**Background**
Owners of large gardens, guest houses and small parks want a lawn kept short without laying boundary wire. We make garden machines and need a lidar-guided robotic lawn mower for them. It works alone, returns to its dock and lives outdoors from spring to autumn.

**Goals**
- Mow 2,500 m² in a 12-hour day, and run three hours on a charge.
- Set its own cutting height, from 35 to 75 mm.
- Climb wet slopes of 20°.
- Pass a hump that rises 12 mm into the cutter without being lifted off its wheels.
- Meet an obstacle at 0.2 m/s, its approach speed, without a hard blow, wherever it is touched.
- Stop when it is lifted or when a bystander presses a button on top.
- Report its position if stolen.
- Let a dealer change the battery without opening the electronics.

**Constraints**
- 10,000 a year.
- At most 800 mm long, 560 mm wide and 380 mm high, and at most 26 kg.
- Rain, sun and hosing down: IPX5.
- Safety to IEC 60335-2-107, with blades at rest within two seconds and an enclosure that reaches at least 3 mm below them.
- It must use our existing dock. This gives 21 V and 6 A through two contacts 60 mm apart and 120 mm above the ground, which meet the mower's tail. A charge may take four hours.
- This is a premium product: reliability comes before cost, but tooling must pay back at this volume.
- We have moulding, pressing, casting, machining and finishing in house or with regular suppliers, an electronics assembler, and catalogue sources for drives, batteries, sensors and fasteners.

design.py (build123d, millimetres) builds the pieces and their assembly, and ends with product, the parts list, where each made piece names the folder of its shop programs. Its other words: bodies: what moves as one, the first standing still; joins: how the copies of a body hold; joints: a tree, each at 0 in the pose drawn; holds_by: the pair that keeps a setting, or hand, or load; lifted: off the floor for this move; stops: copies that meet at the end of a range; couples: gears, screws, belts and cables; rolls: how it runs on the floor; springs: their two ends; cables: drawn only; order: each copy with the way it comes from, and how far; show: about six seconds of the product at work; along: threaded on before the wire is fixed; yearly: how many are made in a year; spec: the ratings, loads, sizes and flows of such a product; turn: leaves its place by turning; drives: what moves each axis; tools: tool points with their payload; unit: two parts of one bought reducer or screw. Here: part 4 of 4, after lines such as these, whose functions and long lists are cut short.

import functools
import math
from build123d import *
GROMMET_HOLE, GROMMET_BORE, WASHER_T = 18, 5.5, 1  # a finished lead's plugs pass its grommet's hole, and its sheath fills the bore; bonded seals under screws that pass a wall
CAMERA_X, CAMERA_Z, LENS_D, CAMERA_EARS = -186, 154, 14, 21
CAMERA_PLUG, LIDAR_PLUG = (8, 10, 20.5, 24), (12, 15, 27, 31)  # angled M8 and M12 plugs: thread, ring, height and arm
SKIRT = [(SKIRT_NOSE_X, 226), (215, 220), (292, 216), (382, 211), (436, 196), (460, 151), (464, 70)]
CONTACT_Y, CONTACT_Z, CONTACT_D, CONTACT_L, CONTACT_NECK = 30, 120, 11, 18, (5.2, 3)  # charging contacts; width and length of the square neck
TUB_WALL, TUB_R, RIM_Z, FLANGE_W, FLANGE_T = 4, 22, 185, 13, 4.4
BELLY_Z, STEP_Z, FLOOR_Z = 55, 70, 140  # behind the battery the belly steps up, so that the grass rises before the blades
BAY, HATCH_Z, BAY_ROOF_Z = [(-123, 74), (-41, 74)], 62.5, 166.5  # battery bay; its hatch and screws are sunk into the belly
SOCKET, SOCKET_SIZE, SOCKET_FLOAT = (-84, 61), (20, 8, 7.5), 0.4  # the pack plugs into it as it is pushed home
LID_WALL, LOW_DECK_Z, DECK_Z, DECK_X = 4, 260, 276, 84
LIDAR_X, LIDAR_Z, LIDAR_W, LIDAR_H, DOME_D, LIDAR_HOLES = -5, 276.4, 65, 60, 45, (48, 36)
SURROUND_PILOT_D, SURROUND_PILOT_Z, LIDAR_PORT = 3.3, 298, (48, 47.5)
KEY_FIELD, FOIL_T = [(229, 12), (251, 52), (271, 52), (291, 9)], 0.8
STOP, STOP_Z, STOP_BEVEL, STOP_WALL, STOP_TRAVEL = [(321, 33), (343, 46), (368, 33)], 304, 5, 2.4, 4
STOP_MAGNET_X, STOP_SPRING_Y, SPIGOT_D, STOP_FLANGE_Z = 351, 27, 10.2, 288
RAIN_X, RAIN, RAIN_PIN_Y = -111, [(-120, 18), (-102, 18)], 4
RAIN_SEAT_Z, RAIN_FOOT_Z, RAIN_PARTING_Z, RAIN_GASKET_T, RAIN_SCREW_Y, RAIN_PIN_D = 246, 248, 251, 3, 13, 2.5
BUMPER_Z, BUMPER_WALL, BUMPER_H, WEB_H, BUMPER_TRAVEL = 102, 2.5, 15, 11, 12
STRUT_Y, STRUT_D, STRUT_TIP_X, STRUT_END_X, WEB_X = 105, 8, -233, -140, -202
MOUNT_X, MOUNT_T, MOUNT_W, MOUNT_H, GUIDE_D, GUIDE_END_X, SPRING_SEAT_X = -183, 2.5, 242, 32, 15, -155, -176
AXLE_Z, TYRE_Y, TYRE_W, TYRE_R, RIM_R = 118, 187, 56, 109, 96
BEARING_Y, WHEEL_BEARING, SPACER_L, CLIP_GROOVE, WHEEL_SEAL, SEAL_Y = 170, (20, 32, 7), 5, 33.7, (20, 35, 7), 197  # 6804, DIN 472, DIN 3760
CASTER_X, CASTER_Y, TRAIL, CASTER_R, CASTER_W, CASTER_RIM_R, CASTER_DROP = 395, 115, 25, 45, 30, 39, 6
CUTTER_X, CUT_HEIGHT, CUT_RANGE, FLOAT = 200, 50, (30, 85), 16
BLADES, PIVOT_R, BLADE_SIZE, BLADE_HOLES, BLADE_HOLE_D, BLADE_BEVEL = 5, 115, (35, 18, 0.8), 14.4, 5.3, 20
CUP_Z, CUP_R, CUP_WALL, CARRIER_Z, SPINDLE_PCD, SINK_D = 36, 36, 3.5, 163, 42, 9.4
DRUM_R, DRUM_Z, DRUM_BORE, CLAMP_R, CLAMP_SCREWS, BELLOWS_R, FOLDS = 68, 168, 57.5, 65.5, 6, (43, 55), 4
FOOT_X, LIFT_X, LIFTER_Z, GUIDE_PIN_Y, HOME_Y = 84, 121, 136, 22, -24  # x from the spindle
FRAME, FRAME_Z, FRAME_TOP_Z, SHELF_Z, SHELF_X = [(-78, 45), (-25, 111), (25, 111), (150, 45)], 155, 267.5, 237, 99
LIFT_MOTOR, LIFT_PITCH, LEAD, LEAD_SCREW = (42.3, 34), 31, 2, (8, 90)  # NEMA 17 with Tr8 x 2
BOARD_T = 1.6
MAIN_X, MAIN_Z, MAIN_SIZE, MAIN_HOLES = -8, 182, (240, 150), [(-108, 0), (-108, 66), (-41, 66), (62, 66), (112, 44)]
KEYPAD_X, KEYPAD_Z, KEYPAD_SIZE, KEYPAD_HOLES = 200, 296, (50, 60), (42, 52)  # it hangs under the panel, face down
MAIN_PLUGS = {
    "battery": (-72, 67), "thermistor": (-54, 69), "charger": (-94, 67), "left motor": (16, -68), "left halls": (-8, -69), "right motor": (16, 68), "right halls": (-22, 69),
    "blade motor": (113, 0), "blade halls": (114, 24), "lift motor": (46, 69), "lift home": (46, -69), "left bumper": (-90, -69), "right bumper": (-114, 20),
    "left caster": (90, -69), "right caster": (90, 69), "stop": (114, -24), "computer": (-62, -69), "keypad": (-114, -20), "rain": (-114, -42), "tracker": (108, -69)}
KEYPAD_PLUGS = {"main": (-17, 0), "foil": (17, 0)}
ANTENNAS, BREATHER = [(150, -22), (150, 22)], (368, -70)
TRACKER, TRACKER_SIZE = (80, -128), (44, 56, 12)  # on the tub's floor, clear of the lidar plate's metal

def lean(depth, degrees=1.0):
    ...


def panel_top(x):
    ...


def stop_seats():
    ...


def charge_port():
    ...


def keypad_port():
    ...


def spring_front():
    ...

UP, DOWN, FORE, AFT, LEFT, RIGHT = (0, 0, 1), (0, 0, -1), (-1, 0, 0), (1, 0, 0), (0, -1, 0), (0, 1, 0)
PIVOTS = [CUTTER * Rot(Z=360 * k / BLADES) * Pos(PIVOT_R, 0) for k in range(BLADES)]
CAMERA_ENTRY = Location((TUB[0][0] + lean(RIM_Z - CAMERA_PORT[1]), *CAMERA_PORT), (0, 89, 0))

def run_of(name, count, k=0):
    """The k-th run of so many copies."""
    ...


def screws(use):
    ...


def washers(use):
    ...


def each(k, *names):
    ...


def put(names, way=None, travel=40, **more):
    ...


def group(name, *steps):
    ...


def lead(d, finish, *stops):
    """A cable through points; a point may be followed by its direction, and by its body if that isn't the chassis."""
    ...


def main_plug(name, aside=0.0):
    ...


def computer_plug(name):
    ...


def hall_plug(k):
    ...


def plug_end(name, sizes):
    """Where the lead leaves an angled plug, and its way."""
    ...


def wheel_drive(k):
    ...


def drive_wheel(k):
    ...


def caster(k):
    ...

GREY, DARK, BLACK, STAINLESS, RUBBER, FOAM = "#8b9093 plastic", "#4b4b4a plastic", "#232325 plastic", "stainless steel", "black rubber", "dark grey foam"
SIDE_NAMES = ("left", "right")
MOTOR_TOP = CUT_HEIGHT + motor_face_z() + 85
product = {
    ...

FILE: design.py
    "bodies": {
        "chassis": ["Tub-1"],
        **{f"{side} wheel": each(k, "Gearmotor shaft", "Shaft key", "Axle", "Shaft circlip", "Hub insert", "Wheel hub", "Tyre", "Wheel washer", "Wheel nut", "Wheel cover", "Wheel ring", "End screw")
           + run_of("Wheel bearing inner", 2, k) for k, side in enumerate(SIDE_NAMES)},
        **{f"{side} caster": each(k, "Caster stem", "Stem clip", "Caster fork", "Fork washer", "Caster bolt") + each(k + 2, "Magnet") + run_of("Caster nut", 2, k)
           + run_of("Caster spacer", 3, k) + run_of("Caster bearing inner", 2, k) for k, side in enumerate(SIDE_NAMES)},
        **{f"{side} caster wheel": each(k, "Caster hub", "Caster tyre") + run_of("Caster bearing outer", 2, k) for k, side in enumerate(SIDE_NAMES)},
        "lift screw": ["Lift screw-1"],
        "lifter": ["Lifter-1", "Lift nut-1", "Lifter insert-1", "Float screw-1", "Magnet-5", *run_of("Bush", 2, 2), *run_of("Nut screw", 4)],
        "carrier": ["Carrier-1", "Blade motor-1", "Guard-1", "Spindle seal-1", *run_of("Ball bush", 2), *run_of("Motor screw", 2), *run_of("Spindle screw", 4), *washers("spindle")],
        "disc": ["Blade disc-1", "Blade motor shaft-1", "Disc hub-1", "Hub washer-1", "End screw-3", *run_of("Disc screw", 3), *run_of("Blade insert", BLADES), *run_of("Blade screw", BLADES)],
        **{f"blade {k + 1}": each(k, "Blade") for k in range(BLADES)},
        "bumper": ["Bumper top-1", "Bumper bottom-1", *screws("bumper"), *run_of("Strut", 3), *run_of("Strut washer", 3), *run_of("Strut clip", 3), *run_of("Magnet", 2)],
        "stop button": ["Stop button-1", "Stop magnet-1"],
    },
    "joins": [
        *([*each(k, a, b), how] for k in (0, 1) for a, b, how in (
            ("Wheel hub", "Hub insert", "overmould"), ("Tyre", "Wheel hub", "overmould"), ("Caster tyre", "Caster hub", "overmould"), ("Wheel ring", "Wheel cover", "glue"), ("Wheel seal", "Axle housing", "press"),
            ("Shaft circlip", "Axle", "snap"), ("Bore circlip", "Axle housing", "snap"))),
        # Bearings, bushes and seals have their nominal sizes; the interference lies in the limits of journal (k5), bore (M7) or the bought part
        *([f"{ring}-{k + 1}", f"{seat}-{k // 2 + 1}", "press"] for k in range(4) for ring, seat in (
            ("Wheel bearing inner", "Axle"), ("Wheel bearing outer", "Axle housing"), ("Caster bearing outer", "Caster hub"), ("Bush", "Caster housing"))),
        *([name, "Lifter-1", "press"] for name in run_of("Bush", 2, 2)), *([name, "Carrier-1", "glue"] for name in run_of("Ball bush", 2)),
        *([name, "Lift frame-1", "press"] for name in ("Guide rod-1", "Guide rod-2", "Guide pin-1")),
        *([name, "Blade disc-1", "press"] for name in run_of("Blade insert", BLADES)), ["Lifter insert-1", "Lifter-1", "press"],
        *([name, "Rain sensor-1", "glue"] for name in run_of("Rain pin", 2)),
        *([name, host, "glue"] for name, host in zip(run_of("Magnet", 5), ("Strut-1", "Strut-3", "Caster stem-1", "Caster stem-2", "Lifter-1"))),
        ["Stop magnet-1", "Stop button-1", "glue"], ["Spindle seal-1", "Guard-1", "press"],
        ["Key foil-1", "Keypad panel-1", "glue"], ["Satellite antenna-1", "Lid-1", "glue"], ["Radio antenna-1", "Lid-1", "glue"], ["Battery pad-1", "Tub-1", "glue"], ["Tracker-1", "Tub-1", "glue"],
        ["Breather-1", "Lid-1", "snap"], ["Battery socket-1", "Tub-1", "snap"], ["Grommet-1", "Tub-1", "snap"], ["Grommet-2", "Lidar plate-1", "snap"],
    ],
    "joints": [
        *({"name": f"{side} wheel", "type": "hinge", "on": "chassis", "moves": f"{side} wheel", "at": [0, s * BEARING_Y, AXLE_Z], "axis": [0, -1, 0]} for side, s in zip(SIDE_NAMES, (-1, 1))),
        # A caster swivels without end, and has no stop at the half turn; it drops only while the mower is carried
        *({"name": f"{side} caster", "type": "turn-slide", "on": "chassis", "moves": f"{side} caster", "at": [CASTER_X, s * CASTER_Y, FLOOR_Z], "axis": [0, 0, 1],
           "range": {"slide": [-CASTER_DROP, 0], "turn": [-180, 180]}, "lifted": True, "holds_by": "load"} for side, s in zip(SIDE_NAMES, (-1, 1))),
        *({"name": f"{side} caster wheel", "type": "hinge", "on": f"{side} caster", "moves": f"{side} caster wheel", "at": [CASTER_X + TRAIL, s * CASTER_Y, CASTER_R], "axis": [0, -1, 0]}
          for side, s in zip(SIDE_NAMES, (-1, 1))),
        {"name": "cutting height", "type": "slide", "on": "chassis", "moves": "lifter", "at": [CUTTER_X + LIFT_X, 0, CUT_HEIGHT + LIFTER_Z], "axis": [0, 0, 1], "range": [h - CUT_HEIGHT for h in CUT_RANGE]},
        {"name": "lift screw", "type": "hinge", "on": "chassis", "moves": "lift screw", "at": [CUTTER_X + LIFT_X, 0, SHELF_Z], "axis": [0, 0, 1]},
        {"name": "float", "type": "slide", "on": "lifter", "moves": "carrier", "at": [CUTTER_X, 0, CUT_HEIGHT + LIFTER_Z], "axis": [0, 0, 1], "range": [0, FLOAT]},
        {"name": "spindle", "type": "hinge", "on": "carrier", "moves": "disc", "at": [CUTTER_X, 0, CUT_HEIGHT + CUP_Z], "axis": [0, 0, -1]},
        *({"name": f"blade {k + 1}", "type": "hinge", "on": "disc", "moves": f"blade {k + 1}", "at": list(place.position), "axis": [0, 0, 1]} for k, place in enumerate(PIVOTS)),
        {"name": "bumper", "type": "slide", "on": "chassis", "moves": "bumper", "at": [MOUNT_X, 0, BUMPER_Z], "axis": [1, 0, 0], "range": [0, BUMPER_TRAVEL]},
        {"name": "stop", "type": "slide", "on": "chassis", "moves": "stop button", "at": [STOP_MAGNET_X, 0, STOP_FLANGE_Z], "axis": [0, 0, -1], "range": [0, STOP_TRAVEL]},
    ],
    "stops": [
        *({"joint": "cutting height", "at": height - CUT_HEIGHT, "between": pair} for height, pair in zip(CUT_RANGE, (["Bush-5", "Tub-1"], ["Bush-6", "Lift frame-1"]))),
        {"joint": "float", "at": 0, "between": ["Carrier-1", "Lifter-1"]}, {"joint": "float", "at": FLOAT, "between": ["Carrier-1", "Float screw-1"]},
        {"joint": "bumper", "at": 0, "between": ["Strut clip-2", "Bumper mount-1"]}, {"joint": "bumper", "at": BUMPER_TRAVEL, "between": ["Strut washer-2", "Bumper mount-1"]},
        {"joint": "stop", "at": 0, "between": ["Stop button-1", "Shell-1"]}, {"joint": "stop", "at": STOP_TRAVEL, "between": ["Stop button-1", "Lid-1"]},
        *({"joint": f"{side} caster.slide", "at": at, "between": [f"{name}-{k + 1}", f"Bush-{2 * k + n}"]}
          for k, side in enumerate(SIDE_NAMES) for at, name, n in ((0, "Caster stem", 1), (-CASTER_DROP, "Stem clip", 2))),
    ],
    "couples": [{"follows": "lift screw", "drive": "cutting height", "ratio": -360 / LEAD, "between": ["Lift screw-1", "Lift nut-1"], "unit": True}],
    "drives": [
        *({"joint": f"{side} wheel", "by": each(k, "Gearmotor", "Gearmotor shaft"), "rated": 7, "peak": 12, "speed": 300} for k, side in enumerate(SIDE_NAMES)),
        {"joint": "spindle", "by": ["Blade motor-1", "Blade motor shaft-1"], "rated": 0.45, "peak": 0.5, "speed": 18000},
        {"joint": "cutting height", "by": ["Lift motor-1", "Lift screw-1"], "rated": 120, "peak": 120, "speed": 4},
    ],
    "tools": [{"on": "Blade disc-1", "at": [CUTTER_X, 0, CUT_HEIGHT], "payload_kg": 0}],
    "rolls": {"along": [-1, 0, 0], "wheels": [[f"{side} {wheel}", f"{tyre}-{k + 1}"] for wheel, tyre in (("wheel", "Tyre"), ("caster wheel", "Caster tyre")) for k, side in enumerate(SIDE_NAMES)]},
    "springs": [
        *({"copy": f"{name}-{k + 1}", "from": ["bumper", [front, y, BUMPER_Z]], "to": ["chassis", [rear, y, BUMPER_Z]]}
          for name, front, rear in (("Bumper spring", spring_front(), SPRING_SEAT_X), ("Strut boot", WEB_X, MOUNT_X)) for k, y in enumerate((-STRUT_Y, 0, STRUT_Y))),
        *({"copy": f"Stop spring-{k + 1}", "from": ["chassis", [*p, DECK_Z]], "to": ["stop button", [*p, STOP_Z - STOP_WALL]]} for k, p in enumerate(stop_seats())),
        {"copy": "Bellows-1", "from": ["carrier", [CUTTER_X, 0, CUT_HEIGHT + CUP_Z]], "to": ["chassis", [CUTTER_X, 0, DRUM_Z + 1.5]]},
    ],
    # Rails, all on the main board:
    #   VBAT   18 V, 23 A peak, from the pack through its socket and a 25 A fuse. The dock's 21 V, 6 A enters through a 10 A fuse, a two-way MOSFET switch and a shunt;
    #          the controller works that switch by the pack's thermistor.
    #   VSYS   18 V, 1.3 A, from VBAT through the power latch, which the power key sets and the controller holds, or from the dock. It feeds the computer (1 A), which feeds lidar and camera.
    #          Switched off, only the tracker runs, on its own cell; switched on, the drives stay locked until the owner's code is keyed in.
    #   VMOT   18 V, 21 A peak, from VBAT through a precharge resistor and then the 30 A stop relay. Both need both channels of the stop button's Hall board and the controller,
    #          which measures VMOT. When that chain opens, or the mower is off, a 0.47 ohm resistor across VMOT, with a 15 A fuse of its own, brakes blades and wheels.
    #          The stop button springs back; the controller keeps the chain open until the keys are pressed.
    #   +5V    1 A from a step-down converter on VSYS, for relay, gate drivers, beeper, the motors' Hall sensors and, with 0.2 A, the tracker's cell; +3V3, 0.3 A from it, for controller, tilt sensor, sensor boards and keypad.
    # Loads and inputs:
    #   wheel motors   three MOSFET half bridges with gate drivers and a shunt amplifier each, limited to 5.5 A by a comparator, with a phase lead and a Hall lead
    #   blade motor    the same, limited to 10 A, with a phase lead and a Hall lead that loop to the carrier
    #   lift motor     stepper driver, 1.3 A a phase, only while the height is changed
    #   sensor boards  bumper (2), casters (2), lift home and stop button, each on a four-core lead: supply, ground and two channels to the controller
    #   keypad, rain pins, thermistor and the computer's serial line go to the controller; the antennas go to the computer
    # The leads of computer, camera, keypad, stop button and rain pins lie in loops, and are plugged with the top held 170 above the tub.
    "cables": [
        *(lead(d, finish, ((SOCKET[0] + x, SOCKET[1] + SOCKET_SIZE[1] / 2, BAY_ROOF_Z + 8), RIGHT), ((SOCKET[0] + x, 92, 192), UP), ((end[0][0], 80, 212), LEFT), end)
          for d, finish, x, end in ((3.6, "red rubber", -4, main_plug("battery", -3.6)), (3.6, RUBBER, 2, main_plug("battery", 3.6)), (2, "grey rubber", 7, main_plug("thermistor")))),
        *(lead(d, finish, ((x, s * 98, AXLE_Z + 27), UP), ((x, s * 98, 192), UP), ((main_plug(f"{side} {name}")[0][0], s * 83, 211), (0, -s, 0)), main_plug(f"{side} {name}"))
          for side, s in zip(SIDE_NAMES, (-1, 1)) for d, finish, x, name in ((4.5, "red rubber", 8, "motor"), (3, "grey rubber", -8, "halls"))),
        *(lead(d, finish, ((CUTTER_X + 8, y, MOTOR_TOP), UP, "carrier"), ((CUTTER_X - 18, y, CUT_HEIGHT + CARRIER_Z - 6), FORE, "carrier"), ((CUTTER_X - 44, y, CUT_HEIGHT + CARRIER_Z - 6), FORE, "carrier"),
               ((CUTTER_X - 78, 3 * y, 238), FORE), ((MAIN_X + MAIN_PLUGS[name][0], MAIN_PLUGS[name][1], 218), DOWN), main_plug(name))
          for d, finish, y, name in ((5, "red rubber", -2.5, "blade motor"), (3, "grey rubber", 3, "blade halls"))),
        lead(3.5, "grey rubber", ((CUTTER_X + LIFT_X, LIFT_MOTOR[0] / 2 - 5, SHELF_Z + LIFT_MOTOR[1] - 5.4), RIGHT), (321, 62, 255), (290, 108, 222), (200, 126, 208), (100, 106, 212), (50, 80, 212), main_plug("lift motor")),
        lead(4, "grey rubber", hall_plug(0), ((-98, -105, 116), UP), ((-98, -102, 188), UP), ((-98, -85, 208), RIGHT), main_plug("left bumper")),
        lead(4, "grey rubber", hall_plug(1), ((-98, 105, 116), UP), (-110, 100, 178), (-121, 74, 208), (-122, 38, 208), main_plug("right bumper")),
        *(lead(4, "grey rubber", hall_plug(k + 2), (340, s * 124, 164), (250, s * 138, 160), (140, s * 132, 164), (96, s * 108, 188), (84, s * 85, 206), main_plug(f"{side} caster"))
          for k, (side, s) in enumerate(zip(SIDE_NAMES, (-1, 1)))),
        lead(4, "grey rubber", hall_plug(4), ((321, -75, 152), LEFT), (300, -114, 158), (240, -128, 160), (150, -124, 170), (70, -112, 198), (43, -84, 207), main_plug("lift home")),
        lead(3, "grey rubber", ((TRACKER[0] + 14, TRACKER[1] + TRACKER_SIZE[1] / 2, FLOOR_Z + TUB_WALL + 6), RIGHT), ((100, -88, 178), UP), ((100, -79, 205), RIGHT), main_plug("tracker")),
        lead(4, "grey rubber", hall_plug(5), (395, -10, 248), (380, -72, 218), (285, -122, 200), (180, -140, 196), (116, -96, 212), (106, -42, 210), main_plug("stop")),
        lead(4, "grey rubber", ((KEYPAD_X + KEYPAD_PLUGS["main"][0] - 6, 0, KEYPAD_Z - BOARD_T - 3), FORE), ((128, 0, 290), FORE), ((*keypad_port(), DECK_Z - 4), DOWN), (94, -34, 238), (66, -104, 228),
             (-10, -128, 222), (-76, -108, 220), (-114, -50, 216), main_plug("keypad")),
        lead(0.3, "clear", ((KEY_FIELD[0][0] + 6, 0, panel_top(KEY_FIELD[0][0] + 6) - FOIL_T), DOWN), ((KEY_FIELD[0][0] + 6, 0, KEYPAD_Z + 2), DOWN),
             ((KEYPAD_X + KEYPAD_PLUGS["foil"][0] + 3, 0, KEYPAD_Z - BOARD_T - 1), FORE)),
        lead(4, "grey rubber", main_plug("computer")[:1] + (UP,), (-58, -68, 216), (-10, -70, 220), (45, -52, 218), (52, -12, 216), (8, -8, 218), (-22, -24, 226), computer_plug("main")),
        lead(GROMMET_BORE, RUBBER, plug_end("lidar", LIDAR_PLUG), ((*LIDAR_PORT, LIDAR_Z - 7.5), DOWN), ((*LIDAR_PORT, 244), DOWN), (36, 24, 219), computer_plug("lidar")),
        lead(3.5, RUBBER, ((CAMERA_X + 5, -15, CAMERA_Z + 5), LEFT), ((-184, -44, 162), FORE), ((-194, -44, 172), RIGHT), (-195, -14, 173), (plug_end("camera", CAMERA_PLUG)[0], RIGHT)),
        lead(3.5, RUBBER, (tuple((CAMERA_ENTRY * Pos(Z=TUB_WALL + 12)).position), AFT), ((-138, 42, 182), UP), (-124, 48, 214), (-84, 72, 222), (-30, 112, 224), (28, 104, 226), (26, 60, 222), (-14, 36, 224),
             computer_plug("camera")),
        *(lead(1.2, RUBBER, ((x - reach, y, DECK_Z + 1), FORE), (121, y / 4, 281), ((keypad_port()[0] + 2, y / 4, DECK_Z - 3), DOWN), (92, y / 5 - 14, 248), (45, y / 10 - 32, 232), computer_plug("aerials"))
          for (x, y), reach in zip(ANTENNAS, (12.5, 25))),
        *(lead(1.5, "grey rubber", ((RAIN_X, y, RAIN_SEAT_Z + 6.5), DOWN), ((RAIN_X, y, RAIN_SEAT_Z - 14), DOWN), (-92, 20, 220 + y / 4), (-50, 30, 216 + y / 4), (-30, 0, 214 + y / 4),
               (-60, -30, 212 + y / 4), (-110, -40, 206 + y / 4), main_plug("rain")) for y in (-RAIN_PIN_Y, RAIN_PIN_Y)),
        *(lead(2.6, finish, ((SKIRT[-1][0] - 11.2, s * (CONTACT_Y - 16), CONTACT_Z), (0, -s, 0)), ((440, s * 1.4, CONTACT_Z), FORE), ((charge_port()[0], s * 1.4, FLOOR_Z - 8), UP), ((charge_port()[0], s * 1.4, 160), UP),
               (385, 50, 188 + 2 * s), (320, 118, 182 + 2 * s), (200, 140, 180 + 2 * s), (50, 128, 200 + 2 * s), (-60, 116, 210 + 2 * s), (-99, 86, 212 + 2 * s), main_plug("charger", -2.5 * s))
          for finish, s in (("red rubber", -1), (RUBBER, 1))),
    ],
    "order": [
        put("Tub-1"), put("Camera socket-1", (1, 0, lean(1)), 18), put("Socket nut-1", (-1, 0, -lean(1)), 15), put("Battery socket-1", DOWN, 140),
        put(run_of("Bumper board", 2) + run_of("Hall board", 3), UP, 120), put(run_of("Sensor screw", 10), UP, 120), put("Tracker-1", UP, 120),
        put("Bellows-1", UP, 120), put("Clamp ring-1", UP), put(screws("clamp ring"), UP),
        group("lifter", put("Lifter-1"), put("Lifter insert-1", UP, 15), put("Magnet-5", DOWN, 10), put("Bush-5", DOWN, 15), put("Bush-6", UP, 15)),
        group("frame", put("Lift frame-1"), put([*run_of("Guide rod", 2), "Guide pin-1"], DOWN, 130),
              put(["Lift motor-1", "Lift screw-1", "Lift nut-1"], UP, 130), put(run_of("Lift motor screw", 4), DOWN, 110)),
        group("cutter", put("Carrier-1"), put(run_of("Ball bush", 2), UP, 60), put(["Blade motor-1", "Blade motor shaft-1"], UP, 150), put(run_of("Motor screw", 2), DOWN),
              put("@lifter", DOWN, 160), put("Float screw-1", UP), put("@frame", UP, 130), put(run_of("Nut screw", 4), DOWN, 60)),
        put("@cutter", UP, 140), put(screws("frame"), UP, 120), *wheel_drive(0), *wheel_drive(1), put("Main board-1", UP), put(screws("main"), UP),
        group("skirt", put("Skirt-1"), put(run_of("Charging contact", 2), (1, 0, lean(1))),
              *(put(run_of(name, 2), (-1, 0, -lean(1))) for name in ("Contact washer", "Stud nut", "Ring terminal", "Contact nut"))),
        put("Grommet-1", DOWN, 15), put("@skirt", DOWN, 120), put(screws("skirt"), DOWN, 100),
        group("lidar", put("Lidar plate-1"), put(["Lidar-1", "Lidar dome-1"], UP), put(run_of("Lidar washer", 4), DOWN), put(run_of("Lidar screw", 4), DOWN), put("Grommet-2", UP, 15),
              put("Lidar plug-1", AFT, 15), put("Lidar surround-1", UP, 80), put(washers("surround"), DOWN), put(screws("surround"), DOWN), put("Computer-1", DOWN), put(screws("computer"), DOWN)),
        # The foil's tail is latched into its board while the panel lies open on the bench
        group("keypad", put("Keypad panel-1"), put("Key foil-1", UP), put("Keypad board-1", DOWN), put(screws("keypad"), DOWN)),
        group("rain sensor", put("Rain sensor-1"), put(run_of("Rain pin", 2), UP, 20)),
        group("stop button", put("Stop button-1"), put("Stop magnet-1", DOWN, 10)),
        group("top", put("Lid-1"), put("Breather-1", UP), put("Hall board-4", DOWN, 100), put(run_of("Sensor screw", 2, 5), DOWN, 100), put(["Plate seal-1", "Panel seal-1"], UP),
              put("@lidar", UP, 60), put(screws("plate"), UP, 80), put(["Satellite antenna-1", "Radio antenna-1"], UP),
              put("@keypad", UP, 70), put(screws("panel"), DOWN, 110), put("Rain gasket-1", UP, 100), put("@rain sensor", UP, 100), put(run_of("Rain screw", 2), DOWN, 80),
              put(run_of("Stop spring", 2), UP, 70), put("@stop button", UP, 70), put("Shell-1", UP, 230), put(washers("shell"), DOWN, 180), put(screws("shell"), DOWN, 180)),
        put("Lid seal-1", UP, 100), put("@top", UP, 170), put(screws("lid"), DOWN, 160),
        group("chin", put("Chin-1"), put(["Camera-1", "Camera lens-1"], AFT, 30), put(screws("camera"), UP, 50)),
        # The camera's lead is long enough to be plugged while the chin hangs under the nose
        put("Camera plug-1", (-1, 0, -lean(1)), 12), put("@chin", path=[[0, 0, -16], [-12, 0, 0], [0, 0, -220]]), put(screws("chin") + run_of("Nose screw", 2), DOWN, 220),
        *caster(0), *caster(1),
        put(run_of("Guide O-ring", 3), FORE),
        group("struts", put("Bumper mount-1"), put(run_of("Bumper spring", 3), FORE), put(run_of("Strut washer", 3), FORE), put(run_of("Strut boot", 3), FORE), put(run_of("Strut", 3), FORE, 70),
              put(run_of("Strut clip", 3), UP, 30), put(run_of("Magnet", 2), AFT, 10)),
        put("@struts", FORE, 80), put(screws("mount"), FORE, 80), put("Bumper bottom-1", DOWN, 70), put("Bumper top-1", path=[[0, 0, 13], [-120, 0, 0]]), put(screws("bumper"), DOWN, 60),
        group("guard", put("Guard-1"), put("Spindle seal-1", UP, 15)), put("@guard", DOWN, 100), put(washers("spindle"), DOWN, 100), put(run_of("Spindle screw", 4), DOWN, 100),
        put("Disc hub-1", DOWN, 90), put("Hub washer-1", DOWN, 80), put("End screw-3", DOWN, 80),
        group("disc", put("Blade disc-1"), put(run_of("Blade insert", BLADES), DOWN, 15), put(run_of("Blade", BLADES), DOWN, 15), put(run_of("Blade screw", BLADES), DOWN, 15)),
        put("@disc", DOWN, 80), put(run_of("Disc screw", 3), DOWN, 80), *drive_wheel(0), *drive_wheel(1),
        put("Battery pad-1", DOWN, 160), put("Battery-1", DOWN, 160), group("hatch", put("Hatch-1"), put("Hatch seal-1", UP, 10)), put("@hatch", DOWN, 60), put(screws("hatch"), DOWN, 60),
    ],
    "show": [
        {"move": {"cutting height": CUT_RANGE[1] - CUT_HEIGHT, "spindle": 360}, "seconds": 1},
        {"move": {"cutting height": CUT_RANGE[0] - CUT_HEIGHT, "spindle": 1080}, "seconds": 1},
        {"move": {"roll": 500, "spindle": 3600}, "seconds": 2, "steady": True},
        {"move": {"bumper": BUMPER_TRAVEL, "float": FLOAT, "spindle": 3960}, "seconds": 0.4},
        {"move": {"roll": 300, "bumper": 0, "float": 0, "spindle": 5040}, "seconds": 1.2},
        {"move": {"stop": STOP_TRAVEL, "spindle": 5220}, "seconds": 0.5},
    ],
    # The watts are the mean of a run. The rating is IPX5, with no figure for dust
    "spec": {"size": [725.2, 507.6, 336.4], "grams": 23100, "volts": 18, "watts": 105, "run_hours": 3, "ip": 55},
}
